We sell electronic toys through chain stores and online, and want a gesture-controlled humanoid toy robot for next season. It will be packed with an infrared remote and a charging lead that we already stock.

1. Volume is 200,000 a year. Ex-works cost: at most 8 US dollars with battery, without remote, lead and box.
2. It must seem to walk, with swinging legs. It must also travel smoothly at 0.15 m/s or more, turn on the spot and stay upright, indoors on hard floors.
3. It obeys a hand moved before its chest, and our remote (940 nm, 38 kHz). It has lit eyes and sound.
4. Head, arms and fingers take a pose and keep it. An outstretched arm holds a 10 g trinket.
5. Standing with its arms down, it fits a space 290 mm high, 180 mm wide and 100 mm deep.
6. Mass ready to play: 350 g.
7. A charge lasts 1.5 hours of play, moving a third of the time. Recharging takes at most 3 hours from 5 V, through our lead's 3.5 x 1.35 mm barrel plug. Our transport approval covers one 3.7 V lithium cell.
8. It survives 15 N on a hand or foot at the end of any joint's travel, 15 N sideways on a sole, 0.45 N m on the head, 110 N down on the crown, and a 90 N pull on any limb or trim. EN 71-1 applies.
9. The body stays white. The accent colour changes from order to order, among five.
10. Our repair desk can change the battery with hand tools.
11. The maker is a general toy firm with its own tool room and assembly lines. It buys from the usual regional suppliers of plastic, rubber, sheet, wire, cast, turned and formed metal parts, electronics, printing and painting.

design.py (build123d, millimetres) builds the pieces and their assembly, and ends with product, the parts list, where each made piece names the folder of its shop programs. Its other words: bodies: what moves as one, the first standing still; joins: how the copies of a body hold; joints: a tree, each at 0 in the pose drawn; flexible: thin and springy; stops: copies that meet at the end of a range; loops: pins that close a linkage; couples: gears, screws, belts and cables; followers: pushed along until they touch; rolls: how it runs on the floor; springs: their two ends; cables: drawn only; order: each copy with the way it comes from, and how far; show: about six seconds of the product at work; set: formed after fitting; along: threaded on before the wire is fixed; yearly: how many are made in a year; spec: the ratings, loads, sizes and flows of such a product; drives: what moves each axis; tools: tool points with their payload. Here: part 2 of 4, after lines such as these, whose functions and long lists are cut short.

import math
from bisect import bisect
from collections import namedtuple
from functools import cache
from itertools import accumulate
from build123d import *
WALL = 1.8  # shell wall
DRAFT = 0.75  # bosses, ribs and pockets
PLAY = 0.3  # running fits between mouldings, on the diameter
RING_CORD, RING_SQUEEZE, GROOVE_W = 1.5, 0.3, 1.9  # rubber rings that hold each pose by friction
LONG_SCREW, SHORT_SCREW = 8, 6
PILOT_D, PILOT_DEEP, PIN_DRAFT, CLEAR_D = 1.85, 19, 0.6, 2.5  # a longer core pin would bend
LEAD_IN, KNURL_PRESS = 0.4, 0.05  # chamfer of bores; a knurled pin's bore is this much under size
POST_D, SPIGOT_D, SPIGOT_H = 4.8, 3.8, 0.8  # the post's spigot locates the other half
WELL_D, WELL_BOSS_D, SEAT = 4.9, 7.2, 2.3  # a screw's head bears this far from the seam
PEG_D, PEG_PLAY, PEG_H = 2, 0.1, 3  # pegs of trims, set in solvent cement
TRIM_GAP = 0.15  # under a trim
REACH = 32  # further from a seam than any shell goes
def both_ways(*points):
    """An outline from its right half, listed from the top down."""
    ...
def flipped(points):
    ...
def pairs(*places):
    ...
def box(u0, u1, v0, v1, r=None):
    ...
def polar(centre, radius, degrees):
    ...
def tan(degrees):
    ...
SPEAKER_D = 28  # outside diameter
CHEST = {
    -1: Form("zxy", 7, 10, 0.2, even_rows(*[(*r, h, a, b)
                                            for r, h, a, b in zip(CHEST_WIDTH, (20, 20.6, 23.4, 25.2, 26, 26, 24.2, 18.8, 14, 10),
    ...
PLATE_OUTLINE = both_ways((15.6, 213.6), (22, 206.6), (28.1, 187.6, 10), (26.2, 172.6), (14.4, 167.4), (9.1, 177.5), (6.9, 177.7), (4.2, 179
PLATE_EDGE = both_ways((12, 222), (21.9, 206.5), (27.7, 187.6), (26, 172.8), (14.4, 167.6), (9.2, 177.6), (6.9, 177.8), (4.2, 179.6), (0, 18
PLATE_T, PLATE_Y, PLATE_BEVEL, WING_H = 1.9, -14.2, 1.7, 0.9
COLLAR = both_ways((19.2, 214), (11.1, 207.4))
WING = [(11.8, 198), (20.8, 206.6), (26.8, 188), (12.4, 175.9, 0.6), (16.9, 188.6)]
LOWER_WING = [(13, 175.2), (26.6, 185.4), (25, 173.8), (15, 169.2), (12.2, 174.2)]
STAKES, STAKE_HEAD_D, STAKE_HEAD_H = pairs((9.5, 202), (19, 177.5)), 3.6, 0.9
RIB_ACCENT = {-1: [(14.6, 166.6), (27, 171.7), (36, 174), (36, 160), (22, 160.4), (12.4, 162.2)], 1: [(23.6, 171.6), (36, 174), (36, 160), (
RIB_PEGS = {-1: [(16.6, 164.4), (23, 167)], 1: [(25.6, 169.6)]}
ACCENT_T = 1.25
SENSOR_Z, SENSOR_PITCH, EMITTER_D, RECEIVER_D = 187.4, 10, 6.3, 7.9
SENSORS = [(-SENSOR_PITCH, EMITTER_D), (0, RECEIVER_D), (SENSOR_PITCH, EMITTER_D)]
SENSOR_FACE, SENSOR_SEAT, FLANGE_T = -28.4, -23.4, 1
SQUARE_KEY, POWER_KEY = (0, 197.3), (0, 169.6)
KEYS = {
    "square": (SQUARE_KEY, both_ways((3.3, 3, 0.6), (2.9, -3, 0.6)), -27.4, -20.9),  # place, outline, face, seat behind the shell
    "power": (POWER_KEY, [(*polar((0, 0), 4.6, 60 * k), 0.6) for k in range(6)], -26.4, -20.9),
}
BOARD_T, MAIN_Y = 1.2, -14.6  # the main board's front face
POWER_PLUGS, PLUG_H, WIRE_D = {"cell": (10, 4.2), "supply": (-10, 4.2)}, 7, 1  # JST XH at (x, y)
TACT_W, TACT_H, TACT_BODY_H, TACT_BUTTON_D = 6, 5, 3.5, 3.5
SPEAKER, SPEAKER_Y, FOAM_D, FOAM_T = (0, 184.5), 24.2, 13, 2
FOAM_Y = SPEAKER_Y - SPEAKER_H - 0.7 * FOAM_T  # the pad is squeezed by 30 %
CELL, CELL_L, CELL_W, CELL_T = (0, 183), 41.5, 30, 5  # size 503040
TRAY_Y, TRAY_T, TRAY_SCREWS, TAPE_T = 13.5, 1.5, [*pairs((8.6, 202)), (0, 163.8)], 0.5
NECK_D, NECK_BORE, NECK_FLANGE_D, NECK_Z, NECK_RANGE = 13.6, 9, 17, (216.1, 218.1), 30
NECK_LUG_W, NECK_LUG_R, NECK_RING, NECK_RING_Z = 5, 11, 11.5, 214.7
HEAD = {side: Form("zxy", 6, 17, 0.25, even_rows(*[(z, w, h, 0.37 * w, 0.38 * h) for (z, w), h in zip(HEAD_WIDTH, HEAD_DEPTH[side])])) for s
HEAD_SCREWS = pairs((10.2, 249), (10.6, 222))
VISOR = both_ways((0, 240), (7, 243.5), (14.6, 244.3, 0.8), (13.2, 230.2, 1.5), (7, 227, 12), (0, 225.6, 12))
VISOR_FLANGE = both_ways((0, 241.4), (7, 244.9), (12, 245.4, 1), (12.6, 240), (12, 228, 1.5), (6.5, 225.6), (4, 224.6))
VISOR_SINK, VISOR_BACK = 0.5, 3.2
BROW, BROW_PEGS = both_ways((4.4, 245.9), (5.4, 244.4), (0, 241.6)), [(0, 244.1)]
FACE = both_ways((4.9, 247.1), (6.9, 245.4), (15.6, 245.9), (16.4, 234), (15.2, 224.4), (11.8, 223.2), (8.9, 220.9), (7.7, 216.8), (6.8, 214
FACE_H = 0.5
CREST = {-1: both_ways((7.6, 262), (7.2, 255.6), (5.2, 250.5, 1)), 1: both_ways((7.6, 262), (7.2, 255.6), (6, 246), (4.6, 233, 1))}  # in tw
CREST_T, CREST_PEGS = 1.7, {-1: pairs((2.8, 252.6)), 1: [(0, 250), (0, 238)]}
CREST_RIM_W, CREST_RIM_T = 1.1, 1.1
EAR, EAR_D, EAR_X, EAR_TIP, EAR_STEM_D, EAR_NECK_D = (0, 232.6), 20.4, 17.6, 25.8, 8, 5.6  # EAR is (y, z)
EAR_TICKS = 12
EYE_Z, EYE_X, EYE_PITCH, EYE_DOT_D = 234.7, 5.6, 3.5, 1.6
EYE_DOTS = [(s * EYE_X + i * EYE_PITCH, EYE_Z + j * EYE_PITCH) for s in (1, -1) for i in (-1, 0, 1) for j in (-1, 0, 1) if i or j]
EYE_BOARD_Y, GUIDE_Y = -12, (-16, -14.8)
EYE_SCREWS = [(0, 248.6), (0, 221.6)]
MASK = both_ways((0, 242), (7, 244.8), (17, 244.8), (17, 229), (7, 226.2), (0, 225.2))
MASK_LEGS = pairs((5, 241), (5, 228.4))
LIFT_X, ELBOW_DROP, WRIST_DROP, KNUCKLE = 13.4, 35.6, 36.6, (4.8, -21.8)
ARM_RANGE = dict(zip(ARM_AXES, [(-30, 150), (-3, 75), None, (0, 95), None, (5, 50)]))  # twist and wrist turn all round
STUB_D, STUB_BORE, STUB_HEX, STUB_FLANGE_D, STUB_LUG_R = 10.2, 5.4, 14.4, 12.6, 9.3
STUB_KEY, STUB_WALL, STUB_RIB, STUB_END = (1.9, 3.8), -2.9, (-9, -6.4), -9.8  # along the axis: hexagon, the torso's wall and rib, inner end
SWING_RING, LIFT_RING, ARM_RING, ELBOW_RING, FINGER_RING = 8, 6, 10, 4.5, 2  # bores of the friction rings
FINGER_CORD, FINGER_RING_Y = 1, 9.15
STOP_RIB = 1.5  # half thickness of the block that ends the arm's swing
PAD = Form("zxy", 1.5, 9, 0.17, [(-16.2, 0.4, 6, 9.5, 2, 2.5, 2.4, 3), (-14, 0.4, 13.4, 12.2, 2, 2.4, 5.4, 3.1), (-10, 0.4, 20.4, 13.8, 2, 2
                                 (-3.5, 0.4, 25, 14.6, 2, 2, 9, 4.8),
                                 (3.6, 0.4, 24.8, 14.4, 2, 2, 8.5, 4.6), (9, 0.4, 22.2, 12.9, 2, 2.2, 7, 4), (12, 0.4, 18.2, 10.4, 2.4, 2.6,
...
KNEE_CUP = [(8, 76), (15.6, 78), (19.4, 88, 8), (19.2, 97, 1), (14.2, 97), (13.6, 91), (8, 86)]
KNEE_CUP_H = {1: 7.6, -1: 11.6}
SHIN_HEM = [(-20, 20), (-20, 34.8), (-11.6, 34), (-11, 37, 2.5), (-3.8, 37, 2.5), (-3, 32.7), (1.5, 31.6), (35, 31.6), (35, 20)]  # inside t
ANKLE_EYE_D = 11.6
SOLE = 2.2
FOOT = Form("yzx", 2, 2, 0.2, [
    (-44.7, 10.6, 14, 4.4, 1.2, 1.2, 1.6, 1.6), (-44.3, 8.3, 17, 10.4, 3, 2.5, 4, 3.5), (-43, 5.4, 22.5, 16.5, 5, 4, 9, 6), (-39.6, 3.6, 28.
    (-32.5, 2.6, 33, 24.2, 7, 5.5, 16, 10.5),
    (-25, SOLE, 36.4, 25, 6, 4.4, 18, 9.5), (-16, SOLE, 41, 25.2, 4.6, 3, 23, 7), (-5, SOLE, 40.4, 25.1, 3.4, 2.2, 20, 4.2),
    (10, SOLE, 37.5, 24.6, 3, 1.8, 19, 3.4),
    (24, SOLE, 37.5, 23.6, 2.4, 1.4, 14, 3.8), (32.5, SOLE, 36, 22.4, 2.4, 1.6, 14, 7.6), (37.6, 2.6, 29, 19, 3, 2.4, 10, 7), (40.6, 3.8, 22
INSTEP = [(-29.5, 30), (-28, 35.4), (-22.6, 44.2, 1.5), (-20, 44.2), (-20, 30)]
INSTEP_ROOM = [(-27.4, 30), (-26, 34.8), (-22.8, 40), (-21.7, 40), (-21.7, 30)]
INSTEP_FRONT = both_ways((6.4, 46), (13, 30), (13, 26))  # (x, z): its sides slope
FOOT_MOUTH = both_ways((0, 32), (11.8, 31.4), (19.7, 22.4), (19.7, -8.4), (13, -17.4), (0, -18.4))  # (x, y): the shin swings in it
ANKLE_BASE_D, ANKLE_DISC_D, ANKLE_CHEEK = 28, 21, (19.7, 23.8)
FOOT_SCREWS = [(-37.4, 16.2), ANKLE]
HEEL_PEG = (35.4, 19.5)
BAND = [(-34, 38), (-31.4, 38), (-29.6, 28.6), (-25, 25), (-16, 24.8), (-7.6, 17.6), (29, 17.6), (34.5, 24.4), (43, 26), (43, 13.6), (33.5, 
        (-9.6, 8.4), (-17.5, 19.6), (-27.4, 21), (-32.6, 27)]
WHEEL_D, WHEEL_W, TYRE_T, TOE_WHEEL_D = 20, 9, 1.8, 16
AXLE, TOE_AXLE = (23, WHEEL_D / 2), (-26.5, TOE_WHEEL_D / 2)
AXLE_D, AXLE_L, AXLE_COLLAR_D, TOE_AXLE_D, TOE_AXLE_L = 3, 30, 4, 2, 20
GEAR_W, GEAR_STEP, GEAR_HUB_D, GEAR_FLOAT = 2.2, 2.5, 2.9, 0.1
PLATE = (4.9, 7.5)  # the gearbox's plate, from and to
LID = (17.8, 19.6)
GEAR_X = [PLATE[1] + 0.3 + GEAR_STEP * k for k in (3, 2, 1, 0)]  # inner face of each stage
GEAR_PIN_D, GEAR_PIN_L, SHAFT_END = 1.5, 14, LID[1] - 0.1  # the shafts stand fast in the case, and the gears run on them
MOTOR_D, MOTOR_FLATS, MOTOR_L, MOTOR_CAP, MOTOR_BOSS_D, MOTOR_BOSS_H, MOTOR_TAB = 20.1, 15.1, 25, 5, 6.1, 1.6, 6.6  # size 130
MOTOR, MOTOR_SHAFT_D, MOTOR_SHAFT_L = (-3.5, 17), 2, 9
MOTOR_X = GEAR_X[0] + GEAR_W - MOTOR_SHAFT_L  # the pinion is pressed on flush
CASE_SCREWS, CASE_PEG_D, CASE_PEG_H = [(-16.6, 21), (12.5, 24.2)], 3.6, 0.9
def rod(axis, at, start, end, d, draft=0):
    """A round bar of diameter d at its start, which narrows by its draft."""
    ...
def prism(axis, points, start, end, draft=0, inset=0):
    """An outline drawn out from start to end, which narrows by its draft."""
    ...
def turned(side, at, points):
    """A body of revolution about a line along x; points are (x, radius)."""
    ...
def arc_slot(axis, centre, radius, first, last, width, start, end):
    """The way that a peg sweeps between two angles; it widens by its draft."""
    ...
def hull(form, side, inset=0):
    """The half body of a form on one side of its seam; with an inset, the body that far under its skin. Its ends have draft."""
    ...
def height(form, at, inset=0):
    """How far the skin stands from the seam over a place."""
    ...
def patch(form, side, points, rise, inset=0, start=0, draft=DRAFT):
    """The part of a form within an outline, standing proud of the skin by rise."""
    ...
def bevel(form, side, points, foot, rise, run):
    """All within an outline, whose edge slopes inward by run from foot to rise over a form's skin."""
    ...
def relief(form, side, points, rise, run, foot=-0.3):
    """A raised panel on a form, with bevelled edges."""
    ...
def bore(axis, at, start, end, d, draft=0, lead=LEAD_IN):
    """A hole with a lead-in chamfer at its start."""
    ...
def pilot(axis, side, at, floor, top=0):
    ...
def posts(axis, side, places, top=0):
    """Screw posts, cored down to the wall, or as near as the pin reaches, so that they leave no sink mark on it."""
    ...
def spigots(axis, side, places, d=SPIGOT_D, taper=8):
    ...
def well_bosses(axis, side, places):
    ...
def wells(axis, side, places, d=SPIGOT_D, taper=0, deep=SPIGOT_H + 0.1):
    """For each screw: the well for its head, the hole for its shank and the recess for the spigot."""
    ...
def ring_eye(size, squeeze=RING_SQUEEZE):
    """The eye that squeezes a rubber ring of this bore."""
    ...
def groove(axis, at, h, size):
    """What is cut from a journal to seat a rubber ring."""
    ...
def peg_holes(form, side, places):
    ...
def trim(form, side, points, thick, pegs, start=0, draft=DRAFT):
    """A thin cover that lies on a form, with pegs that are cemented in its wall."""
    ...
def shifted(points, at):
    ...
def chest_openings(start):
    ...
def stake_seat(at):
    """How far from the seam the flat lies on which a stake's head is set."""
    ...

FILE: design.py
def chest_plate(staked):
    form = CHEST[-1]
    with BuildPart() as plate:
        add(patch(form, -1, PLATE_OUTLINE, PLATE_T, start=-PLATE_Y, draft=1))
        add(prism("y", COLLAR, -6, -REACH, -1) - hull(form, -1, 0.45 - PLATE_T), mode=Mode.SUBTRACT)
        skin = hull(form, -1, -PLATE_T - WING_H)
        add([relief(form, -1, outline, PLATE_T + WING_H, WING_H, PLATE_T - 0.2) for wing in (WING, LOWER_WING) for outline in (wing, flipped(wing))])
        add(bevel(form, -1, PLATE_EDGE, 1, PLATE_T + WING_H, PLATE_BEVEL), mode=Mode.INTERSECT)
        add(skin & prism("y", [(p[0] * 1.42, SQUARE_KEY[1] + p[1] * 1.42, 1.2) for p in KEYS["square"][1]], PLATE_Y, -REACH, 1.5))
        add(skin & rod("y", (0, SENSOR_Z), -20, -REACH, RECEIVER_D + 2.6, 3))
        add(hull(form, -1, -TRIM_GAP), mode=Mode.SUBTRACT)
        add(chest_openings(-18), mode=Mode.SUBTRACT)
        for p in STAKES:
            under = stake_seat(p)
            add(rod("y", p, -height(form, p) - PLATE_T / 2, -under + (0 if staked else STAKE_HEAD_H * (STAKE_HEAD_D / (PEG_D - 0.14)) ** 2), PEG_D, PIN_DRAFT))
            if staked:
                add(rod("y", p, -under, STAKE_HEAD_H - under, STAKE_HEAD_D))
    return plate.part


def make_chest_plate():
    return chest_plate(True)


@cache
def make_left_front_rib():
    return trim(CHEST[-1], -1, RIB_ACCENT[-1], ACCENT_T, RIB_PEGS[-1], draft=1)


@cache
def make_left_rear_rib():
    return trim(CHEST[1], 1, RIB_ACCENT[1], ACCENT_T, RIB_PEGS[1], draft=1)


def key(name):
    """A hollow key with a flange behind the shell and a stem that stands on its switch."""
    _, outline, face, seat = KEYS[name]
    with BuildPart() as cap:
        add(prism("y", outline, seat, face, DRAFT))
        chamfer(cap.faces().sort_by(Axis.Y)[0].edges(), 0.4)
        add(prism("y", outline, seat, seat + FLANGE_T, 0, -1))
        add(prism("y", outline, seat + FLANGE_T, face + 1.3, DRAFT, 1.1), mode=Mode.SUBTRACT)
        add(rod("y", (0, 0), MAIN_Y - TACT_H, face + 1, 1.8, -DRAFT))
    return cap.part


def make_square_key():
    return key("square")


def make_power_key():
    return key("power")


def window(d):
    """A cup of infrared-passing plastic with a sunk lens; z counts from its seat."""
    r, top = d / 2, SENSOR_SEAT - SENSOR_FACE
    with BuildPart() as cup:
        with BuildSketch(Plane.XZ):
            with BuildLine():
                Polyline((r - 1.2, top - 0.6), (r - 0.9, top), (r - 0.3, top), (r - 0.06, top - 0.3), (r, 0), (r + 1, 0), (r + 1, -FLANGE_T),
                         (r - 1, -FLANGE_T), (r - 1.1, top - 1.6), (0, top - 1.3), (0, top - 0.1))
                TangentArc((0, top - 0.1), (r - 1.2, top - 0.6), tangent=(1, 0))
            make_face()
        revolve(axis=Axis.Z)
    return cup.part


def make_emitter_window():
    return window(EMITTER_D)


def make_receiver_window():
    return window(RECEIVER_D)


def make_sensor_sleeve():
    """Three light-tight tubes between the board and the windows; z counts from the board."""
    top = MAIN_Y - SENSOR_SEAT - FLANGE_T - 0.2
    with BuildPart() as sleeve:
        add([rod("z", (x, 0), 0, top, d + 2, DRAFT) for x, d in SENSORS])
        add(prism("z", box(-SENSOR_PITCH, SENSOR_PITCH, -0.9, 0.9), 0, top - 1, DRAFT))
        add([rod("z", (x, 0), 0, top, d - 0.2, DRAFT) for x, d in SENSORS], mode=Mode.SUBTRACT)
        add([rod("z", (s * SENSOR_PITCH / 2 + s * 0.4, 0), 0.5, -BOARD_T, 1.3) for s in (1, -1)])
    return sleeve.part


def make_cell_tray():
    """Carries the cell; a foam pad on it presses the speaker on its seat, and its ring backs the speaker's rim."""
    half_w = CELL_W / 2 + 0.5
    top, bottom = CELL[1] + half_w + 1.2, CELL[1] - half_w - 1.2
    outline = both_ways((5.6, top), (5.6, 205, 2), (11.6, 205, 2), (11.6, top), (18.8, top, 2), (18.8, bottom, 2), (3, bottom), (3, 161, 2))
    with BuildPart() as tray:
        add(prism("y", outline, TRAY_Y, TRAY_Y + TRAY_T))
        add([prism("y", box(-5, 5, CELL[1] + s * half_w, CELL[1] + s * (half_w + 1.2)), TRAY_Y, TRAY_Y - 4.5, DRAFT) for s in (1, -1)])
        add(rod("y", SPEAKER, TRAY_Y + TRAY_T, SPEAKER_Y - 1.4, SPEAKER_D + 0.1, DRAFT))
        add(rod("y", SPEAKER, TRAY_Y + TRAY_T, SPEAKER_Y, SPEAKER_D - 2.4, -DRAFT), mode=Mode.SUBTRACT)
        add(prism("y", box(-3, 3, SPEAKER[1], top + 1), TRAY_Y + TRAY_T, SPEAKER_Y, -DRAFT), mode=Mode.SUBTRACT)  # way out for the speaker's lead
        add(rod("y", SPEAKER, TRAY_Y + TRAY_T, FOAM_Y, FOAM_D + 0.6, 2))
        add(rod("y", SPEAKER, TRAY_Y, FOAM_Y - TRAY_T, FOAM_D - 2.2, 2), mode=Mode.SUBTRACT)
        add([rod("y", p, TRAY_Y, TRAY_Y + TRAY_T, CLEAR_D) for p in TRAY_SCREWS], mode=Mode.SUBTRACT)
    return tray.part


# ---------------------------------------------------------------- head
def head_notches():
    return [rod("z", (0, 0), 212, 217, ring_eye(NECK_RING)), *[rod("x", EAR, s * (EAR_X - 3), s * (EAR_X + 1), EAR_NECK_D + 0.1) for s in (1, -1)]]


def head_body(side, inset=0):
    with BuildPart() as body:
        add(hull(HEAD[side], side, inset))
        for s in (1, -1):  # round seats for the ears; the wall behind them runs on toward the face and the back
            behind = box(s * (EAR_X - inset), s * REACH, EAR[1] - EAR_D / 2 - inset, EAR[1] + EAR_D / 2 + inset, 3)
            add(prism("y", behind, 0, side * REACH, -DRAFT) if inset else rod("x", EAR, s * EAR_X, s * REACH, EAR_D + 0.3, -3), mode=Mode.SUBTRACT)
    return body.part


def make_head_front():
    with BuildPart() as room:
        add(head_body(-1, WALL))
        add(posts("y", -1, HEAD_SCREWS) + posts("y", -1, EYE_SCREWS, -EYE_BOARD_Y), mode=Mode.SUBTRACT)
    with BuildPart() as front:
        add(head_body(-1))
        add(patch(HEAD[-1], -1, FACE, FACE_H, start=12, draft=3) - prism("y", BROW, -15, -REACH, -DRAFT, -0.1))
        add(room.part, mode=Mode.SUBTRACT)
        add(spigots("y", -1, HEAD_SCREWS))
        add([*head_notches(), prism("y", VISOR, -9, -REACH, -DRAFT, -0.03)], mode=Mode.SUBTRACT)
        add(peg_holes(HEAD[-1], -1, CREST_PEGS[-1] + BROW_PEGS), mode=Mode.SUBTRACT)
    return front.part


def make_head_rear():
    turn = math.radians(NECK_RANGE)
    stop = NECK_LUG_R * math.sin(turn) + NECK_LUG_W / 2 * math.cos(turn)
    with BuildPart() as room:
        add(head_body(1, WALL))
        add(well_bosses("y", 1, HEAD_SCREWS), mode=Mode.SUBTRACT)
        add([prism("y", box(s * stop, s * (stop + 2.4), 214, NECK_Z[1] + 0.9), 5.6, REACH, -DRAFT) for s in (1, -1)], mode=Mode.SUBTRACT)  # neck stops
    with BuildPart() as rear:
        add(head_body(1))
        add(room.part, mode=Mode.SUBTRACT)
        add(head_notches() + wells("y", 1, HEAD_SCREWS) + peg_holes(HEAD[1], 1, CREST_PEGS[1]), mode=Mode.SUBTRACT)
    return rear.part


def crest(side):
    """A raised field within a lower rim."""
    form = HEAD[side]
    with BuildPart() as cover:
        add(trim(form, side, CREST[side], CREST_T, CREST_PEGS[side], draft=1))
        field = prism("y", CREST[side], 0, side * REACH, 1, CREST_RIM_W)
        add(prism("y", CREST[side], 0, side * REACH, 0, -1) - field - hull(form, side, -CREST_RIM_T), mode=Mode.SUBTRACT)
    return cover.part


def make_front_crest():
    return crest(-1)


def make_rear_crest():
    return crest(1)


def make_brow():
    return trim(HEAD[-1], -1, BROW, 1.2, BROW_PEGS, start=18, draft=1)


def make_visor():
    with BuildPart() as visor:
        add(hull(HEAD[-1], -1, VISOR_SINK) & prism("y", VISOR, -9, -REACH, DRAFT, 0))
        add(hull(HEAD[-1], -1, WALL + 0.1) & prism("y", VISOR_FLANGE, -9, -REACH, DRAFT))
        add(hull(HEAD[-1], -1, VISOR_BACK), mode=Mode.SUBTRACT)
    return visor.part


def make_eye_mask():
    """A black plate behind the visor, pierced for the dots; its legs stand on the eye board."""
    with BuildPart() as mask:
        add(hull(HEAD[-1], -1, VISOR_BACK + 0.1) & prism("y", MASK, EYE_BOARD_Y - 0.3, -REACH, DRAFT))
        add(hull(HEAD[-1], -1, VISOR_BACK + 1.4), mode=Mode.SUBTRACT)
        for p in MASK_LEGS:
            add(rod("y", p, -height(HEAD[-1], p, VISOR_BACK + 0.8), EYE_BOARD_Y, 2.4, DRAFT))
            add(rod("y", p, EYE_BOARD_Y, EYE_BOARD_Y + BOARD_T, 1.3))
        add([rod("y", p, -9, -REACH, EYE_DOT_D + 0.1) for p in EYE_DOTS], mode=Mode.SUBTRACT)
    return mask.part


def make_light_guide():
    """Sixteen red light pipes on a plate, lit by the lamps of the eye board."""
    with BuildPart() as guide:
        add(prism("y", box(-10.2, 10.2, EYE_Z - 4.6, EYE_Z + 4.6, 1), *GUIDE_Y))
        add([rod("y", p, GUIDE_Y[0], 0.3 - height(HEAD[-1], p, VISOR_BACK + 0.1), EYE_DOT_D, DRAFT) for p in EYE_DOTS])
        add([rod("y", (0, EYE_Z + s * EYE_PITCH), GUIDE_Y[1], EYE_BOARD_Y, 1.6) for s in (1, -1)])
    return guide.part


def make_ear():
    """z counts outward from its seat; the stem's neck is trapped in the head's seam."""
    r, tip, stem, neck = EAR_D / 2, EAR_TIP - EAR_X, EAR_STEM_D / 2, EAR_NECK_D / 2
    with BuildPart() as ear:
        with BuildSketch(Plane.XZ):
            with BuildLine():
                Polyline((2.4, tip - 2.2), (2.5, 5.3), (3.6, 5.1), (3.8, 4.6), (6.4, 4.1), (6.7, 4.3), (7.4, 4), (7.6, 3.5), (r - 0.4, 2.4), (r, 0),
                         (r - 1.4, 0), (r - 1.7, 1.5), (stem + 0.1, 3), (stem, 0), (neck, 0),
                         (neck, -WALL - 0.2), (stem, -WALL - 0.2), (stem, -WALL - 1.4), (1.5, -WALL - 1.4), (1.2, tip - 2.2), (0, tip - 1.6), (0, tip))
                TangentArc((0, tip), (2.4, tip - 2.2), tangent=(1, 0))
            make_face()
        revolve(axis=Axis.Z)
        with BuildSketch(Plane.XY.offset(3.8)):
            with PolarLocations(5.3, EAR_TICKS):
                Rectangle(1.6, 0.7)
        extrude(amount=0.9, taper=5)
    return ear.part


# ---------------------------------------------------------------- shoulder
def hexagon(across_flats):
    return [polar((0, 0), across_flats / math.sqrt(3), 30 + 60 * k) for k in range(6)]


def make_shoulder_stub():
    """Keyed in the pad by its hexagon; the lug on its flange meets a block of the torso at both ends of the swing."""
    flange, r = (STUB_RIB[1] + 0.3, STUB_WALL - 0.3), STUB_FLANGE_D / 2
    with BuildPart() as stub:
        add(rod("x", (0, 0), STUB_END, STUB_KEY[0], STUB_D))
        add(prism("x", hexagon(STUB_HEX), *STUB_KEY))
        add([rod("x", (0, 0), *flange, STUB_FLANGE_D), prism("x", box(-STOP_RIB - 1, 0, -r, r), *flange)])
        add(rod("x", (0, 0), *flange, 2 * STUB_LUG_R) & prism("x", box(-10, -STOP_RIB - 0.1, -10, 10), -20, 0))
        add(groove("x", (0, 0), sum(STUB_RIB) / 2, SWING_RING), mode=Mode.SUBTRACT)
        add(rod("x", (0, 0), STUB_KEY[1], STUB_END, STUB_BORE, 0.5), mode=Mode.SUBTRACT)
    return stub.part


def pad_notches(side):
    """The stub's seat, and the slot whose ends stop the lifting arm."""
    pivot, (low, top) = (LIFT_X, 0), ARM_RANGE["lift"]
    heel, edge = polar(pivot, ARM_NECK, 180 + low), polar(pivot, ARM_NECK, top)
    slot = [polar(heel, 25, low - 90), heel, pivot, edge, polar(edge, 25, top - 90), (45, -25)]
    return [rod("x", (0, 0), -1, STUB_KEY[0], STUB_D + 0.1), prism("y", slot, 0, side * PAD_SLOT, DRAFT)]

def pad_half(side):
    pivot = [(LIFT_X, 0)]
    with BuildPart() as room:
        add(hull(PAD, side, WALL))
        add(prism("y", box(0, STUB_KEY[1], -9.8, 9.8), 0, side * REACH, -DRAFT), mode=Mode.SUBTRACT)
        add(well_bosses("y", side, pivot), mode=Mode.SUBTRACT)
        add(prism("y", box(LIFT_X - 0.6, LIFT_X + 0.6, -20, 20), side * (PAD_SLOT + 0.2), side * REACH, -PIN_DRAFT), mode=Mode.SUBTRACT)  # braces the journal
    with BuildPart() as half:
        add(hull(PAD, side))
        add(relief(PAD, side, PAD_FACET, 0.9, 1.2))
        add(prism("y", PAD_RIDGE, 0, side * 5.4, 6))
        add(room.part, mode=Mode.SUBTRACT)
        add(pad_notches(side), mode=Mode.SUBTRACT)
        add(well_bosses("y", side, pivot)[0] & prism("y", box(0, 30, -9, 9), 0, side * (PAD_SLOT + 1)))  # the arm's journal
        add(groove("y", pivot[0], 0, LIFT_RING), mode=Mode.SUBTRACT)
        add(prism("x", hexagon(STUB_HEX + 0.1), STUB_KEY[0] - 0.1, STUB_KEY[1] + 0.5), mode=Mode.SUBTRACT)
        if side < 0:
            add(pilot("y", side, pivot[0], height(PAD, pivot[0], WALL)), mode=Mode.SUBTRACT)
            add(spigots("y", side, pivot))
        else:
            add(wells("y", side, pivot), mode=Mode.SUBTRACT)
    return half.part


@cache
def make_left_pad_front():
    return pad_half(-1)


@cache
def make_left_pad_rear():
    return pad_half(1)


# ---------------------------------------------------------------- upper arm: the same pieces on both sides
def journal(face, neck_end):
    """A filleted neck along z, from a link's end face, that carries a friction ring; its flange keeps it in the next link."""
    way, r, rim = math.copysign(1, neck_end - face), JOURNAL_D / 2, JOURNAL_FLANGE_D / 2
    end, root = neck_end + way * JOURNAL_FLANGE_T, face - way * 0.3
    with BuildPart() as stub:
        with BuildSketch(Plane.XZ) as profile:
            Polygon((0, root - way), (r + 0.9, root - way), (r + 0.9, root), (r, face), (r, neck_end), (rim, neck_end + way * 0.1), (rim, end - way * 0.1),
                    (JOURNAL_BORE / 2 + 0.7, end + way * 0.1), (0, end + way * 0.1), align=None)
            fillet([v for v in profile.vertices() if abs(v.X - r) < 0.01], JOURNAL_FILLET)
        revolve(axis=Axis.Z)
    return stub.part


def journal_ribs(side, start, end):
    """Two ribs in a half shell, between two heights, on which a journal's flange runs."""
    ribs = [prism("x", box(y - 0.6, y + 0.6, start, end), 0, side * REACH, -PIN_DRAFT) for y in (JOURNAL_RIB_Y, -JOURNAL_RIB_Y)]
    return [rib - rod("z", (0, 0), start - 1, end + 1, JOURNAL_FLANGE_D + PIVOT_PLAY) for rib in ribs]


def lift_eye():
    """Bores for the pad's journal in both walls, and for its friction ring in the rib between them."""
    return [rod("y", (0, 0), -2, 2, ring_eye(LIFT_RING)), *[rod("y", (0, 0), s, s * 9, WELL_BOSS_D + 0.2, -DRAFT) for s in (1, -1)]]


def upper_arm_half(side):
    bottom = UPPER_ARM.rows[0][0]
    with BuildPart() as room:
        add(hull(UPPER_ARM, side, WALL - 0.2))
        add((posts if side > 0 else well_bosses)("x", side, UPPER_ARM_SCREWS), mode=Mode.SUBTRACT)
        add([prism("x", outline, 0, side * REACH, -DRAFT) for outline in (box(-0.7, 0.7, -6, 10), box(-10, 10, bottom - 1, bottom + 2.8))], mode=Mode.SUBTRACT)
    with BuildPart() as half:
        add(hull(UPPER_ARM, side, 0))
        add(journal(bottom + 0.2, CUFF_TOP - ELBOW_DROP - WALL - 0.3) & prism("x", box(-20, 20, -40, 0), 0, side * REACH))
        add(room.part, mode=Mode.SUBTRACT)
        add([*lift_eye(), rod("z", (0, 0), bottom + 4, bottom - 6, JOURNAL_BORE)], mode=Mode.SUBTRACT)
        if side > 0:
            add(pilot("x", side, UPPER_ARM_SCREWS[0], LONG_SCREW - SEAT + 0.6), mode=Mode.SUBTRACT)
            add(spigots("x", side, UPPER_ARM_SCREWS))
        else:
            add(wells("x", side, UPPER_ARM_SCREWS), mode=Mode.SUBTRACT)
    return half.part


def make_upper_arm_outer():
    return upper_arm_half(1)


def make_upper_arm_inner():
    return upper_arm_half(-1)


# ---------------------------------------------------------------- elbow link
def elbow_body(side, inset=0):
    r = ELBOW_D / 2
    with BuildPart() as body:
        add(hull(CUFF, side, inset))
        add(prism("x", [(-r, 8 + inset), (-r, -r, r - 0.1), (r, -r, r - 0.1), (r, 8 + inset)], 0, side * (ELBOW_TONGUE - inset * 0.8), 1, inset * 0.7))
    return body.part


def elbow_half(side):
    with BuildPart() as room:
        add(elbow_body(side, WALL))
        add([rod("x", p, 0, side * REACH, 3.6, -DRAFT) for p in CUFF_PEGS], mode=Mode.SUBTRACT)
        add(journal_ribs(side, ELBOW_D / 2, CUFF_TOP), mode=Mode.SUBTRACT)
        if side > 0:
            add(rod("x", (0, 0), 0, REACH, POST_D + 5, -DRAFT), mode=Mode.SUBTRACT)
    with BuildPart() as half:
        add(elbow_body(side))
        add(prism("x", ELBOW_HEEL, 0, side * ELBOW_TONGUE, 1))
        add(room.part, mode=Mode.SUBTRACT)
        add(rod("x", (0, 0), side * ELBOW_TONGUE, side * REACH, ELBOW_D + 0.7, -DRAFT), mode=Mode.SUBTRACT)  # room for the forearm's cheek
        add(rod("z", (0, 0), 9, 15, ring_eye(ARM_RING)), mode=Mode.SUBTRACT)
        if side > 0:
            add([rod("x", (0, 0), 0, REACH, POST_D + PLAY), bore("x", (0, 0), 0, 2, ring_eye(POST_D - 0.05))], mode=Mode.SUBTRACT)
            add([rod("x", p, 0, -2.6, 1.6) for p in CUFF_PEGS])
        else:
            add(rod("x", (0, 0), 0, -REACH, WELL_BOSS_D + 0.1 + PLAY), mode=Mode.SUBTRACT)
            add([rod("x", p, 0, -3, 1.6 + PEG_PLAY) for p in CUFF_PEGS], mode=Mode.SUBTRACT)
    return half.part


@cache
def make_left_elbow_link_outer():
    return elbow_half(1)


@cache
def make_left_elbow_link_inner():
    return elbow_half(-1)


# ---------------------------------------------------------------- forearm
def forearm_notches(side):
    return [rod("z", (0, 0), -WRIST_DROP - 1, 3 - WRIST_DROP, ring_eye(ARM_RING))]


def forearm_half(side):
    near, far = ELBOW_CHEEK
    with BuildPart() as room:
        add(hull(FOREARM, side, WALL))
        add((posts if side > 0 else well_bosses)("x", side, FOREARM_SCREWS), mode=Mode.SUBTRACT)
        add(journal_ribs(side, -WRIST_DROP, WALL + JOURNAL_FLANGE_T + 0.6 - WRIST_DROP), mode=Mode.SUBTRACT)
    with BuildPart() as half:
        add(hull(FOREARM, side, 0))
        if side > 0:
            skin = hull(FOREARM, side, -0.5)
            add([skin & prism("x", chevron, 8, REACH, 1) for chevron in FOREARM_CHEVRONS])
        add([rod("x", (0, 0), side * near, side * (far - 0.6), ELBOW_D, 2), prism("x", FOREARM_NECK, side * near, side * (far - 0.9), 2)])
        add(rod("x", (0, 0), side * (far - 0.7), side * far, ELBOW_D - 2.4, 30))
        add(room.part, mode=Mode.SUBTRACT)
        add([rod("x", (0, 0), side * near, side * (far - 2.2), ELBOW_D - 3, 2), prism("x", FOREARM_NECK, side * near, side * (far - 2.5), 2, 1.5)],
            mode=Mode.SUBTRACT)
        add(forearm_notches(side), mode=Mode.SUBTRACT)
        if side > 0:
            add(rod("x", (0, 0), far - 0.4, far + 1, 9.4) - rod("x", (0, 0), 0, REACH, 7), mode=Mode.SUBTRACT)
            add(rod("x", (0, 0), 0, far - 1.5, POST_D, -PIN_DRAFT))
            add(pilot("x", side, (0, 0), far - 2), mode=Mode.SUBTRACT)
            add([*spigots("x", side, [(0, 0)], POST_D, ELBOW_NOSE), *spigots("x", side, FOREARM_SCREWS)])
        else:
            add(rod("x", (0, 0), 0, 1.5 - far, WELL_BOSS_D, -DRAFT))
            add([*wells("x", side, [(0, 0)], POST_D, ELBOW_NOSE, SPIGOT_H), *wells("x", side, FOREARM_SCREWS)], mode=Mode.SUBTRACT)
    return half.part


@cache
def make_left_forearm_outer():
    return forearm_half(1)


@cache
def make_left_forearm_inner():
    return forearm_half(-1)


# ---------------------------------------------------------------- hand
def hand_body(inset=0):
    return hull(HAND, 1, inset).moved(Pos(HAND_X, 0, 0))


def hand_hollow():
    """What is open toward the palm and the fingers."""
    with BuildPart() as hollow:
        add(prism("y", [(HAND_X - 2, PALM_LINE[0][1] + 0.6), *PALM_LINE[1:], (PALM_LINE[-1][0], HAND_END), (20, HAND_END), (20, -33),
                        (HAND_X - 2, -33)], -15, 15))
        add([rod("y", KNUCKLE, s * 9.5, s * 15, KNUCKLE_D) for s in (1, -1)], mode=Mode.SUBTRACT)
    return hollow.part


def make_hand_back():
    with BuildPart() as room:
        add(hand_body(HAND_WALL))
        add(posts("x", 1, [PALM_SCREW], PALM_SEAT + PALM_T), mode=Mode.SUBTRACT)
        add(prism("x", box(-12, 12, -2.7, 0), HAND_X, REACH, -DRAFT), mode=Mode.SUBTRACT)  # a thicker wall under the journal
    with BuildPart() as hand:
        add([hand_body(), relief(HAND, 1, HAND_PLATE, 0.6, 1).moved(Pos(HAND_X, 0, 0))])
        add(journal(HAND.rows[-1][0] - 0.1, WALL + 0.5))
        add(prism("x", box(-JOURNAL_D / 2 - 0.3, JOURNAL_D / 2 + 0.3, -1.6, -0.1), 0, HAND_X, DRAFT))  # drafted the other way, under the journal
        add(room.part, mode=Mode.SUBTRACT)
        add(hand_hollow(), mode=Mode.SUBTRACT)
        add([rod("y", KNUCKLE, s * 10.6, s * 11.8, KNUCKLE_D - 1.2, 20) for s in (1, -1)])
        skin = hand_body(0.1)
        add([prism("x", vent, 9, REACH, -DRAFT) - skin for vent in HAND_VENTS], mode=Mode.SUBTRACT)
        add([rod("y", KNUCKLE, -15, 15, KNUCKLE_HOLE_D), rod("z", (0, 0), -3, WALL + 1, JOURNAL_BORE, PIN_DRAFT)], mode=Mode.SUBTRACT)
    return hand.part


def palm_face(depth):
    """All that lies outward of a surface at this depth under the palm's back."""
    line = [(HAND_X, 0), *PALM_LINE]
    return prism("y", [*line[:-1], (line[-1][0], -30), (20, -30), (20, 0)], -15, 15, 0, -depth)


@cache
def make_left_palm():
    with BuildPart() as palm:
        add(palm_face(PALM_T + 0.05))
        add(palm_face(PALM_T + 0.55) & prism("x", PALM_PAD, 3, -16, 1))
        add(prism("y", THUMB, *THUMB_Y) & prism("x", box(*THUMB_Y, -30, 0), 0, -16, 1.5))
        add([prism("x", box(THUMB_Y[0] - 1, THUMB_Y[1] + 1, z - 0.3, z + 0.3), THUMB[1][0] + 0.2, -16, -2) for z in THUMB_CREASES], mode=Mode.SUBTRACT)
        add(prism("x", box(-10.6, 10.6, PALM_LINE[-1][1], -1.4, 1.5), 3, -16, 1), mode=Mode.INTERSECT)
        add(palm_face(0.05), mode=Mode.SUBTRACT)
        add(rod("x", PALM_SCREW, PALM_SEAT + PALM_T, -8, WELL_BOSS_D, -DRAFT) & palm_face(PALM_T / 2))
        add([rod("x", PALM_SCREW, PALM_SEAT, -16, WELL_D, -DRAFT), rod("x", PALM_SCREW, 0, 5, CLEAR_D)], mode=Mode.SUBTRACT)
        add(prism("x", box(-1.5, 6, -5.6, -2.6, 0.8), HAND_X - PALM_T + 0.4, -16, -10), mode=Mode.SUBTRACT)
    return palm.part


def finger_body(inset=0):
    return hull(FINGERS, 1, inset).moved(Pos(FINGER_X, 0, 0))


def finger_eye(s):
    """The bore for the knuckle pin, and the recess in which a rubber ring is squeezed against the knuckle."""
    return rod("y", (0, 0), s * 7, s * 40, KNUCKLE_PIN_D + 0.1) + rod("y", (0, 0), s * (FINGER_RING_Y - 0.4 * FINGER_CORD), s * 40,
        FINGER_RING + 2 * FINGER_CORD + 0.5)


def make_fingers():
    """Four fingers as one block; the ridge meets the hand's back when they are open."""
    with BuildPart() as room:
        add(finger_body(HAND_WALL))
        add([rod("x", p, FINGER_X, REACH, 4, -DRAFT) - rod("x", p, FINGER_X, REACH, PEG_D + PEG_PLAY) for p in LINING_PEGS], mode=Mode.SUBTRACT)
    with BuildPart() as fingers:
        add(finger_body())
        add(prism("x", box(-8.2, 8.2, -3.4, -0.5, 0.6), 4, FINGER_RIDGE, 2))
        skin = finger_body(0.45)
        add([prism("x", groove, FINGER_X + 1.5, REACH, -2) - skin for groove in FINGER_GROOVES], mode=Mode.SUBTRACT)
        add(room.part, mode=Mode.SUBTRACT)
        add([finger_eye(s) for s in (1, -1)], mode=Mode.SUBTRACT)
    return fingers.part


def make_finger_lining():
    with BuildPart() as lining:
        add(prism("x", box(-9, 9, -17.8, -2.2, 1.2), FINGER_X, FINGER_X - LINING_T, 3))
        add([prism("x", box(y - 2, y + 2, -17.5, -14, 0.9), FINGER_X - LINING_T, FINGER_X - LINING_T - 1.1, 12) for y in (-6.6, -2.2, 2.2, 6.6)])  # fingertips
        add([prism("x", groove, FINGER_X - LINING_T + 0.35, FINGER_X - LINING_T - 2, -2) for groove in FINGER_GROOVES[:3]], mode=Mode.SUBTRACT)
        add([rod("x", p, FINGER_X, FINGER_X + PEG_H, PEG_D) for p in LINING_PEGS])
    return lining.part


# ---------------------------------------------------------------- thigh
def thigh_body(side, inset=0):
    with BuildPart() as body:
        add(hull(THIGH[side], side, inset))
        if side < 0:
            add(prism("y", THIGH_SCOOP, -REACH, REACH, 0, -inset), mode=Mode.SUBTRACT)
        add(rod("x", KNEE, side * (TONGUE_H[side] - inset), side * REACH, KNEE_D + 1 + 2 * inset, -DRAFT), mode=Mode.SUBTRACT)  # room for the shin's cheek
        add(prism("x", [(y, z + (2 * inset if z > KNEE[1] else 0), *r) for y, z, *r in TONGUE], 0, side * (TONGUE_H[side] - inset), 1, inset))
    return body.part


def thigh_notches(side):
    """The way out for link and lead, behind and under the knee; in the outer half, the seat of the knee's spring."""
    way_out = prism("x", [(-6.6, 77), (-6.6, 84.2), (3, 84.2), (4.2, 103), (16, 103), (16, 77)], 0, side * 6.6, DRAFT)
    seat = box(-SPRING_SEAT, SHIN_X - THIGH_X + SPRING_SEAT, SPRING_Y - SPRING_SEAT, SPRING_Y + SPRING_SEAT, SPRING_SEAT - 0.01)
    return [way_out, prism("z", seat, SPRING_TOP, TONGUE_Z - 1)] if side > 0 else [way_out]


def pivot_bore(side, at, root):
    """The bore that turns on a screw's post (outer half) or well (inner half), whose draft makes it thickest at root from the seam."""
    d = POST_D + 2 * root * tan(PIN_DRAFT) if side > 0 else WELL_BOSS_D + 2 * root * tan(DRAFT)
    return rod("x", at, 0, side * REACH, round(d + PIVOT_PLAY, 2))


def link_face(side, seam):
    """Where ribs end that guide the link, counted from a seam."""
    return LINK_X - seam + side * (LINK_T / 2 + LINK_FLOAT)


def link_guide(part, side, seam, first, last):
    """A rib beside the link, from one place along y to another; the outer one has a slot that grips the motor lead."""
    z, (x, y), start = LINK_GUIDE_Z[part], LEAD_CLIPS[part], link_face(side, seam)
    rib = prism("x", box(first, last, z - 0.55, z + 0.55), start, side * REACH, -PIN_DRAFT)
    return rib - prism("x", box(y - WIRE_D / 2 - 0.05, y + WIRE_D / 2 + 0.05, z - 2, z + 2), x + WIRE_D + 0.1, start, -PIN_DRAFT) if side > 0 else rib


def past_seam(rib):
    """What of an outer half's rib reaches into the inner half."""
    return rib & prism("x", box(-50, 50, 0, 200), 0, -REACH)


def link_arc(width, start, end):
    """The way that the link's rod takes through the thigh."""
    middle = math.degrees(math.atan2(LINK_OFFSET[1], LINK_OFFSET[0]))
    return arc_slot("x", HIP, math.hypot(*LINK_OFFSET), middle - STRIDE, middle + STRIDE, width, start, end)


def thigh_half(side):
    face, half_ball = link_face(-1, THIGH_X), ROCKER_BALL_D / 2 + PIN_PLAY / 2
    guide = link_guide("thigh", side, THIGH_X, -7.5, 3)
    with BuildPart() as room:
        add(thigh_body(side, WALL))
        add(rod("x", HIP, HIP_COLLAR_T + 0.05 if side > 0 else 0, side * REACH, HIP_BOSS_D, -DRAFT), mode=Mode.SUBTRACT)
        add((posts if side > 0 else well_bosses)("x", side, THIGH_SCREWS), mode=Mode.SUBTRACT)
        add(guide, mode=Mode.SUBTRACT)
        if side > 0:
            add(prism("x", box(-17, SPRING_Y + SPRING_SEAT + 1.2, TONGUE_Z, SPRING_TOP + 1.4), 0, REACH, -DRAFT), mode=Mode.SUBTRACT)  # over the spring's seat
        else:
            add(prism("x", shifted(box(-half_ball - 1.4, half_ball + 1.4, -4, 6, 1), (HIP[0], ROCKER_Z)), -5.5, -REACH, -DRAFT), mode=Mode.SUBTRACT)  # round the rocker's slot
            add(prism("x", shifted(box(-7, 4.6, -1, 8), LINK_TOP), face + LINK_T + 0.6, -REACH, -DRAFT), mode=Mode.SUBTRACT)
            add(link_arc(LINK_EYE_D + 0.5, face, 0))  # this channel holds the link's eye in line with its rod
    with BuildPart() as half:
        add(thigh_body(side))
        z, front, _ = THIGH_SIDE[0]
        add(prism("x", [(front - 1, z + THIGH_CHAMFER + 1), (front + THIGH_CHAMFER + 1, z - 1), (front - 1, z - 1)], 0, side * REACH, -1.5), mode=Mode.SUBTRACT)
        add(room.part, mode=Mode.SUBTRACT)
        add([*thigh_notches(side), pivot_bore(side, KNEE, TONGUE_H[side] - side * (SHIN_X - THIGH_X))], mode=Mode.SUBTRACT)
        if side > 0:
            add([*spigots("x", side, THIGH_SCREWS), past_seam(guide)])
            add(bore("x", HIP, HIP_COLLAR_T + 0.05, HIP_STUB + 0.4, HIP_SHAFT_D + PIVOT_PLAY, PIN_DRAFT), mode=Mode.SUBTRACT)
            add(peg_holes(THIGH[side], side, PANEL_PEGS), mode=Mode.SUBTRACT)
        else:
            outside = -height(THIGH[side], HIP)
            add(wells("x", side, THIGH_SCREWS), mode=Mode.SUBTRACT)
            add([bore("x", HIP, 0, outside + HIP_GRIP, HIP_SHAFT_D + PIVOT_PLAY, PIN_DRAFT), rod("x", HIP, 0, -REACH, HIP_SHAFT_D - KNURL_PRESS)], mode=Mode.SUBTRACT)
            add(link_arc(LINK_PIN_D + PIN_PLAY, outside - 0.1, 0), mode=Mode.SUBTRACT)  # its ends stop the stride
            add(prism("x", shifted(box(*(s * w / 2 for w in LEAD_WINDOW for s in (-1, 1)), 0.5), LEAD_AT), outside - 0.1, -4, -DRAFT), mode=Mode.SUBTRACT)
            slot = shifted(box(-half_ball, half_ball, -half_ball - 0.3, half_ball + 0.5), (HIP[0], ROCKER_Z))
            add([prism("x", slot, outside - 0.1, -4, -PIN_DRAFT), prism("x", slot, outside + LEAD_IN, outside - 0.1, -45)], mode=Mode.SUBTRACT)  # for the rocker's ball
    return half.part


@cache
def make_left_thigh_outer():
    return thigh_half(1)


@cache
def make_left_thigh_inner():
    return thigh_half(-1)


@cache
def make_left_thigh_panel():
    with BuildPart() as panel:
        add(trim(THIGH[1], 1, PANEL, PANEL_T, PANEL_PEGS, draft=3))
        chamfer(max(panel.faces(), key=lambda face: face.area * face.normal_at().X).edges(), PANEL_BEVEL)
        skin = hull(THIGH[1], 1, PANEL_STEP - PANEL_T)
        add([prism("x", sunk, 5, REACH, -DRAFT) - skin for sunk in (*PANEL_RIBS, PANEL_TOP)], mode=Mode.SUBTRACT)
    return panel.part


# ---------------------------------------------------------------- shin
def shin_notches(side):
    """The mouth for the thigh's tongue, and the cup that hides the link."""
    return [
        prism("x", [(-17.6, 100), (-17.2, 82), (7.8, 82), (7.8, 100)], 0, side * KNEE_CHEEK[side][0], DRAFT),
        prism("x", [(5, 100), (5, 76), (15, 76), (15, 81), (17.6, 88), (17.4, 100)], 0, side * (KNEE_CUP_H[side] - WALL), DRAFT),
    ]


def shin_body(side, inset=0):
    with BuildPart() as body:
        add(hull(SHIN[side]._replace(rows=[(24, *SHIN[side].rows[0][1:]), *SHIN[side].rows]), side, inset))
    return body.part


def shin_half(side):
    (near, far), seat, floor = KNEE_CHEEK[side], SPRING_SEAT, SPRING_TOP - SPRING_L
    shelf = prism("x", shifted(both_ways((0, 0), (seat, 0), (seat, 1.8), (seat + 1.1, 1.8), (seat + 1.1, -1.4)), (SPRING_Y, floor)), -seat + 0.1, REACH, -PIN_DRAFT)
    with BuildPart() as room:
        add(shin_body(side, SHIN_WALL))
        add((posts if side > 0 else well_bosses)("x", side, SHIN_SCREWS), mode=Mode.SUBTRACT)
        rib_top = KNEE[1] + (TONGUE_Z - KNEE[1]) / math.cos(math.radians(KNEE_RANGE)) + KNEE_RIB_Y * tan(KNEE_RANGE)
        add(prism("x", box(KNEE_RIB_Y, KNEE_RIB_Y + 1.2, floor - 1, rib_top - 0.1), side * (seat + 0.1), side * REACH, -PIN_DRAFT), mode=Mode.SUBTRACT)
        guide = link_guide("shin", side, SHIN_X, -8, 8)
        add([guide, shelf] if side > 0 else guide, mode=Mode.SUBTRACT)
    with BuildPart() as hem:
        add(prism("x", SHIN_HEM, 0, side * REACH, -DRAFT))
        add(rod("x", ANKLE, side * 17, side * REACH, ANKLE_EYE_D), mode=Mode.SUBTRACT)
    r = KNEE_D / 2
    cheek = [(near, r), (far - 1.4, r - 0.2), (far, r - 2.2), (far, 5.8), (far - 0.5, 5.4), (far - 0.5, 4.2), (far, 3.8), (far, 0), (far - 2, 0),
             (far - 2, r - 2.6), (near, r - WALL)]
    with BuildPart() as half:
        add(shin_body(side))
        add(prism("x", KNEE_CUP, 0, side * KNEE_CUP_H[side], 2))
        add(room.part, mode=Mode.SUBTRACT)
        add([hem.part, *shin_notches(side)], mode=Mode.SUBTRACT)
        add(prism("x", box(7.8, 14.4, 86.4, KNEE_SEAT), side * (KNEE_CUP_H[side] - WALL), side * (near + 0.2)))
        add(rod("x", KNEE, 0, side * REACH, KNEE_D - 1.5), mode=Mode.SUBTRACT)
        add(turned(side, KNEE, cheek))
        add(pivot_bore(side, ANKLE, ANKLE_CHEEK[0]), mode=Mode.SUBTRACT)
        if side > 0:
            add([past_seam(guide), past_seam(shelf)])
            add(rod("x", KNEE, 0, far - 1.5, POST_D, -PIN_DRAFT))
            add(pilot("x", side, KNEE, far - 2), mode=Mode.SUBTRACT)
            add(spigots("x", side, [KNEE, *SHIN_SCREWS]))
        else:
            add(rod("x", KNEE, 0, 1.5 - far, WELL_BOSS_D, -DRAFT))
            add(wells("x", side, [KNEE, *SHIN_SCREWS]), mode=Mode.SUBTRACT)
    return half.part


@cache
def make_left_shin_outer():
    return shin_half(1)


@cache
def make_left_shin_inner():
    return shin_half(-1)


def make_knee_spring():
    with BuildPart() as spring:
        Cylinder(SPRING_D / 2, SPRING_L, align=(Align.CENTER, Align.CENTER, Align.MIN))
        Hole(SPRING_D / 2 - SPRING_WIRE)
    return spring.part


# ---------------------------------------------------------------- foot
def foot_body(side, inset=0):
    with BuildPart() as body:
        add(hull(FOOT, side, inset))
        instep = prism("x", INSTEP_ROOM, 0, side * 14, 1, inset - WALL) if inset else prism("x", INSTEP, 0, side * 14, 3)
        add(instep & prism("y", INSTEP_FRONT, -REACH, 0, 0, inset))
    return body.part


def foot_notches(side):
    """The mouth for the shin and the two wheel slots."""
    slots = [prism("x", box(y - half, y + half, -1, SOLE + WALL + 1), 0, side * (WHEEL_W / 2 + 0.6), DRAFT) for y, half in ((AXLE[0], 9), (TOE_AXLE[0], 7.8))]
    return [prism("z", FOOT_MOUTH, 30, 52), *slots]

def ankle_room(side, inset):
    """The foot's inside, which reaches up into the cone that carries the ankle's disc."""
    (near, far), grown = ANKLE_CHEEK, WALL - inset
    floor = far - 2.2 + grown
    with BuildPart() as room:
        add(foot_body(side, inset))
        add(rod("x", ANKLE, side * floor, side * REACH, ANKLE_DISC_D + 4 - 2 * grown, -8), mode=Mode.SUBTRACT)
        add(rod("x", ANKLE, side * (near - 1), side * floor, ANKLE_BASE_D - 3.2 + 3 * grown, 45))
        if side < 0:
            add(rod("x", ANKLE, -near - grown, -far, 14 - grown, -35), mode=Mode.SUBTRACT)
    return room.part


def gear_pit(inset=0):
    """Thins the sole under the axle gear."""
    return prism("x", box(AXLE[0] - 4.5, AXLE[0] + 4.5, SOLE + 1.3, 6), 0, GEAR_X[3] + GEAR_STEP + 1 - inset, DRAFT, inset)


def foot_half(side):
    near, far = ANKLE_CHEEK
    base, disc, hub = ANKLE_BASE_D / 2, ANKLE_DISC_D / 2, WHEEL_W / 2 + 0.3
    face = [(far, 7.6), (far - 0.4, 7.2), (far - 0.4, 5.4), (far, 5), (far, 3), (far - 0.4, 2.6), (far - 0.4, 0)] if side > 0 else [(far, 7), (far - 2.2, 5.6),
        (far - 2.2, 0)]
    axles = [(TOE_AXLE, TOE_AXLE_D, TOE_AXLE_L / 2)] + ([(AXLE, AXLE_D, AXLE_L - SHAFT_END)] if side < 0 else [])  # place, diameter, end
    motor_end = MOTOR_X - MOTOR_L - 0.05
    with BuildPart() as room:
        add(ankle_room(side, WALL))
        add((posts if side > 0 else well_bosses)("x", side, FOOT_SCREWS[:1]), mode=Mode.SUBTRACT)
        add(rod("x", HEEL_PEG, 0, side * REACH, 4, -0.5), mode=Mode.SUBTRACT)
        for at, d, _ in axles:  # a cored bearing on a web to the sole
            add(rod("x", at, side * hub, side * REACH, d + 2.4, -PIN_DRAFT) + prism("x", shifted(box(-0.6, 0.6, -at[1], 0), at), side * hub, side * REACH, -PIN_DRAFT)
                - rod("x", at, side * hub, side * REACH, d - 0.2, PIN_DRAFT), mode=Mode.SUBTRACT)
        for p in CASE_SCREWS:  # these hold the gearbox between the halves
            if side > 0:
                add(rod("x", p, LID[1], REACH, 4.4, -DRAFT), mode=Mode.SUBTRACT)
            else:
                add(rod("x", p, PLATE[0], -REACH, 6.8, -PIN_DRAFT) - rod("x", p, PLATE[0], -REACH, 4.8, PIN_DRAFT), mode=Mode.SUBTRACT)
        if side > 0:
            add(gear_pit())
        else:  # this ring takes the motor's rear boss, and keeps the motor home in the gearbox
            add(rod("x", MOTOR, motor_end, -REACH, MOTOR_BOSS_D + 2.8, -DRAFT) - bore("x", MOTOR, motor_end, -REACH, MOTOR_BOSS_D + 0.2, DRAFT), mode=Mode.SUBTRACT)
    with BuildPart() as half:
        add(foot_body(side))
        add(patch(FOOT, side, BAND, 0.4, draft=DRAFT))
        add(turned(side, ANKLE, [(near, 0), (near, base), (near + 0.9, base - 0.1), (far - 0.6, disc + 0.6), (far + 0.2, disc - 0.2), (far + 0.2, 0)]))
        add(turned(side, ANKLE, [(REACH, 0), (REACH, disc + 1.5), (far, disc + 0.3), *face]), mode=Mode.SUBTRACT)
        add(room.part, mode=Mode.SUBTRACT)
        add(foot_notches(side), mode=Mode.SUBTRACT)
        add(rod("x", LINK_FOOT, side * LINK_BOSS_X, side * REACH, LINK_BOSS_D, -PIN_DRAFT) & hull(FOOT, side, 0.6))  # carries the link's pin
        add(bore("x", LINK_FOOT, side * LINK_BOSS_X, side * (LINK_PIN_L / 2 + 0.2), LINK_PIN_D + 0.05), mode=Mode.SUBTRACT)
        add([bore("x", at, side * hub, side * (end + 0.2), d + 0.2, PIN_DRAFT) for at, d, end in axles], mode=Mode.SUBTRACT)
        if side > 0:
            add(rod("x", ANKLE, 0, far - 1.5, POST_D, -PIN_DRAFT))
            add(pilot("x", side, ANKLE, far - 2.2), mode=Mode.SUBTRACT)
            add(spigots("x", side, FOOT_SCREWS))
            add(rod("x", HEEL_PEG, 0, -PEG_H, 2))
            add([rod("x", p, LID[1] + 0.1, LID[1] - CASE_PEG_H, CASE_PEG_D, 4) for p in CASE_SCREWS])
        else:
            add(rod("x", ANKLE, 0, -near - 0.5, WELL_BOSS_D, -DRAFT))
            add(wells("x", side, FOOT_SCREWS), mode=Mode.SUBTRACT)
            add(rod("x", HEEL_PEG, 0, -8, 2.2, PIN_DRAFT), mode=Mode.SUBTRACT)
            add([rod("x", p, PLATE[0], 0, 6.8, -PIN_DRAFT) - rod("x", p, PLATE[0], 0, 4.8, PIN_DRAFT) for p in CASE_SCREWS])
    return half.part


@cache
def make_left_foot_outer():
    return foot_half(1)


@cache
def make_left_foot_inner():
    return foot_half(-1)


# ---------------------------------------------------------------- hip linkage
def link_outline():
    """The link's blank: corners (y, z) with their radii."""
    r, (front, rear) = LINK_EYE_D / 2, LINK_CRANK
    eye = lambda at, up: shifted([(y, up * z, corner) for y, z, corner in ((-0.4, -4.3, 2), (-r, -1.5, r - 0.2), (-r, r, r - 0.1), (r, r, r - 0.1), (r, -4, 4))], at)
    return [*eye(LINK_TOP, 1), (rear, LINK_CRANK_Z, 12), *eye(LINK_FOOT, -1)[::-1], (front, LINK_CRANK_Z, 10)]


def make_leg_link():
    """Keeps the foot parallel to the pelvis; it is cranked to pass behind the knee's post."""
    with BuildPart() as link:
        add(prism("x", link_outline(), -LINK_T / 2, LINK_T / 2))
        add([rod("x", at, -LINK_T, LINK_T, LINK_PIN_D + PIN_PLAY) for at in (LINK_TOP, LINK_FOOT)], mode=Mode.SUBTRACT)
    return link.part


def make_hip_block():
    """A frame with a long bush for each hip shaft, the rocker's pivot between them, and two cheeks that carry the link rod.
    The cheeks lie behind the pelvis's flanks, and their round seats in its seam."""
    (y, z), (near, far), (inner, outer) = HIP, HIP_CHEEK, HIP_BUSH
    top, bottom, window = z + HIP_BUSH_D / 2 - 0.4, HIP_FRAME_Z, HIP_CLIP_OD / 2 + 1.4
    eye = ring_eye(HIP_SHAFT_D, HIP_RING_SQUEEZE)
    with BuildPart() as block:
        for end in (top, bottom):
            add([prism("z", outline, z, end, DRAFT) for outline in (box(-far, far, y - 6.5, y - 3.7), box(-11, 11, y + 3.7, y + 6.5))])
        for s in (1, -1):
            add(rod("x", HIP, s * inner, s * far, HIP_BUSH_D))
            add([prism("z", box(s * near, s * far, start, stop), z, end, DRAFT)
                 for start, stop, end in ((y - 6.5, y + 3.4, top), (y - 6.5, y + 3.4, bottom - 2.6), (LINK_TOP[0] - 4.4, y - 4.3, bottom - 4.4))])
            add([rod("x", HIP, s * (near + 0.5), s * outer, HIP_SEAT_D), rod("x", LINK_TOP, s * (near + 0.5), s * outer, ROD_SEAT_D)])
        add([prism("z", box(-inner, inner, y - window, y + window), z, end, -DRAFT) for end in (top + 1, bottom)], mode=Mode.SUBTRACT)  # for the retaining washers
        for end in (z + 2, ROCKER_Z + ROCKER_T / 2 + 0.1):
            add(rod("z", (0, y), z, end, 2 * HIP_TIP_X - 0.6, DRAFT))
        for end in (z + 2, bottom):
            add(prism("z", box(-0.9, 0.9, y - window - 0.5, y + window + 0.5), z, end, DRAFT))
        add(bore("z", (0, y), ROCKER_Z + ROCKER_T / 2 + 0.1, top, ROCKER_PIN_D - KNURL_PRESS), mode=Mode.SUBTRACT)
        for s in (1, -1):
            add([rod("x", HIP, s * outer, s * (outer - GROOVE_W), eye), rod("x", HIP, s * (outer - HIP_CONE_L), s * outer, eye, -HIP_CONE),
                 bore("x", HIP, s * (outer - GROOVE_W), s * (inner - 0.5), HIP_BORE_D, PIN_DRAFT),
                 bore("x", LINK_TOP, s * outer, 0, LINK_PIN_D - KNURL_PRESS)], mode=Mode.SUBTRACT)
    return block.part


def make_rocker():
    """A ball at each end lies in a slot of a thigh, so the legs swing in opposite senses."""
    with BuildPart() as rocker:
        with BuildSketch():
            Polygon(*both_ways((1.5, ROCKER_HUB_D / 2), (ROCKER_ARM - 1, 1.4), (ROCKER_ARM - 1, -1.4), (1.5, -ROCKER_HUB_D / 2))[::-1], align=None)
        extrude(amount=ROCKER_T / 2, both=True, taper=1)
        with Locations(*pairs((ROCKER_ARM, 0))):
            Sphere(ROCKER_BALL_D / 2)
        add(bore("z", (0, 0), -ROCKER_T / 2, ROCKER_T, ROCKER_PIN_D + PIN_PLAY), mode=Mode.SUBTRACT)
    return rocker.part


def shaft(profile):
    """A pin along z from its profile of (radius, z), listed upward."""
    with BuildPart() as body:
        with BuildSketch(Plane.XZ):
            Polygon((0, profile[0][1]), *profile, (0, profile[-1][1]), align=None)
        revolve(axis=Axis.Z)
    return body.part


def pointed(d, start, end, collar=None, point=None):
    """The profile of a pin with both ends chamfered, or tapered over point; collar is (diameter, from, to)."""
    r, (short, narrow) = d / 2, (point, 0.3 * d) if point else (0.1 * d, 0.1 * d)
    middle = [(r, collar[1]), (collar[0] / 2, collar[1]), (collar[0] / 2, collar[2]), (r, collar[2])] if collar else []
    return [(r - narrow, start), (r, start + short), *middle, (r, end - short), (r - narrow, end)]


def hip_shaft_profile():
    """z counts outward from the thigh's seam. The grooved end is thinner than the ring's bore, and a cone leads the ring
    from it onto the journal; tumbling rounds the edges."""
    cone = hip_groove()[1]
    tip = pointed(HIP_END_D, HIP_TIP_X - THIGH_X, cone)[:2]
    journal = pointed(HIP_SHAFT_D, cone, HIP_STUB, (HIP_COLLAR_D, 0, HIP_COLLAR_T))[2:]
    return [*tip, (HIP_END_D / 2, cone), (HIP_SHAFT_D / 2 - HIP_CONE_RISE, cone), (HIP_SHAFT_D / 2, cone + HIP_CONE_L), *journal]


def hip_groove():
    return HIP_CLIP_X - THIGH_X - 0.04, HIP_CLIP_X - THIGH_X + HIP_CLIP_T + 0.04


def make_hip_shaft():
    """Knurled in the thigh's inner half, with its collar shut in between both halves; a retaining washer in its groove keeps the leg on."""
    with BuildPart() as pivot:
        add(shaft(hip_shaft_profile()))
        add(rod("z", (0, 0), *hip_groove(), 2 * HIP_SHAFT_D) - rod("z", (0, 0), *hip_groove(), HIP_CLIP_D), mode=Mode.SUBTRACT)
    return pivot.part


def link_rod_profile():
    return pointed(LINK_PIN_D, -LINK_ROD_L / 2, LINK_ROD_L / 2, point=LINK_ROD_POINT)


def make_link_rod():
    """Knurled where it sits in the hip block's left cheek; its points find the links' eyes."""
    return shaft(link_rod_profile())
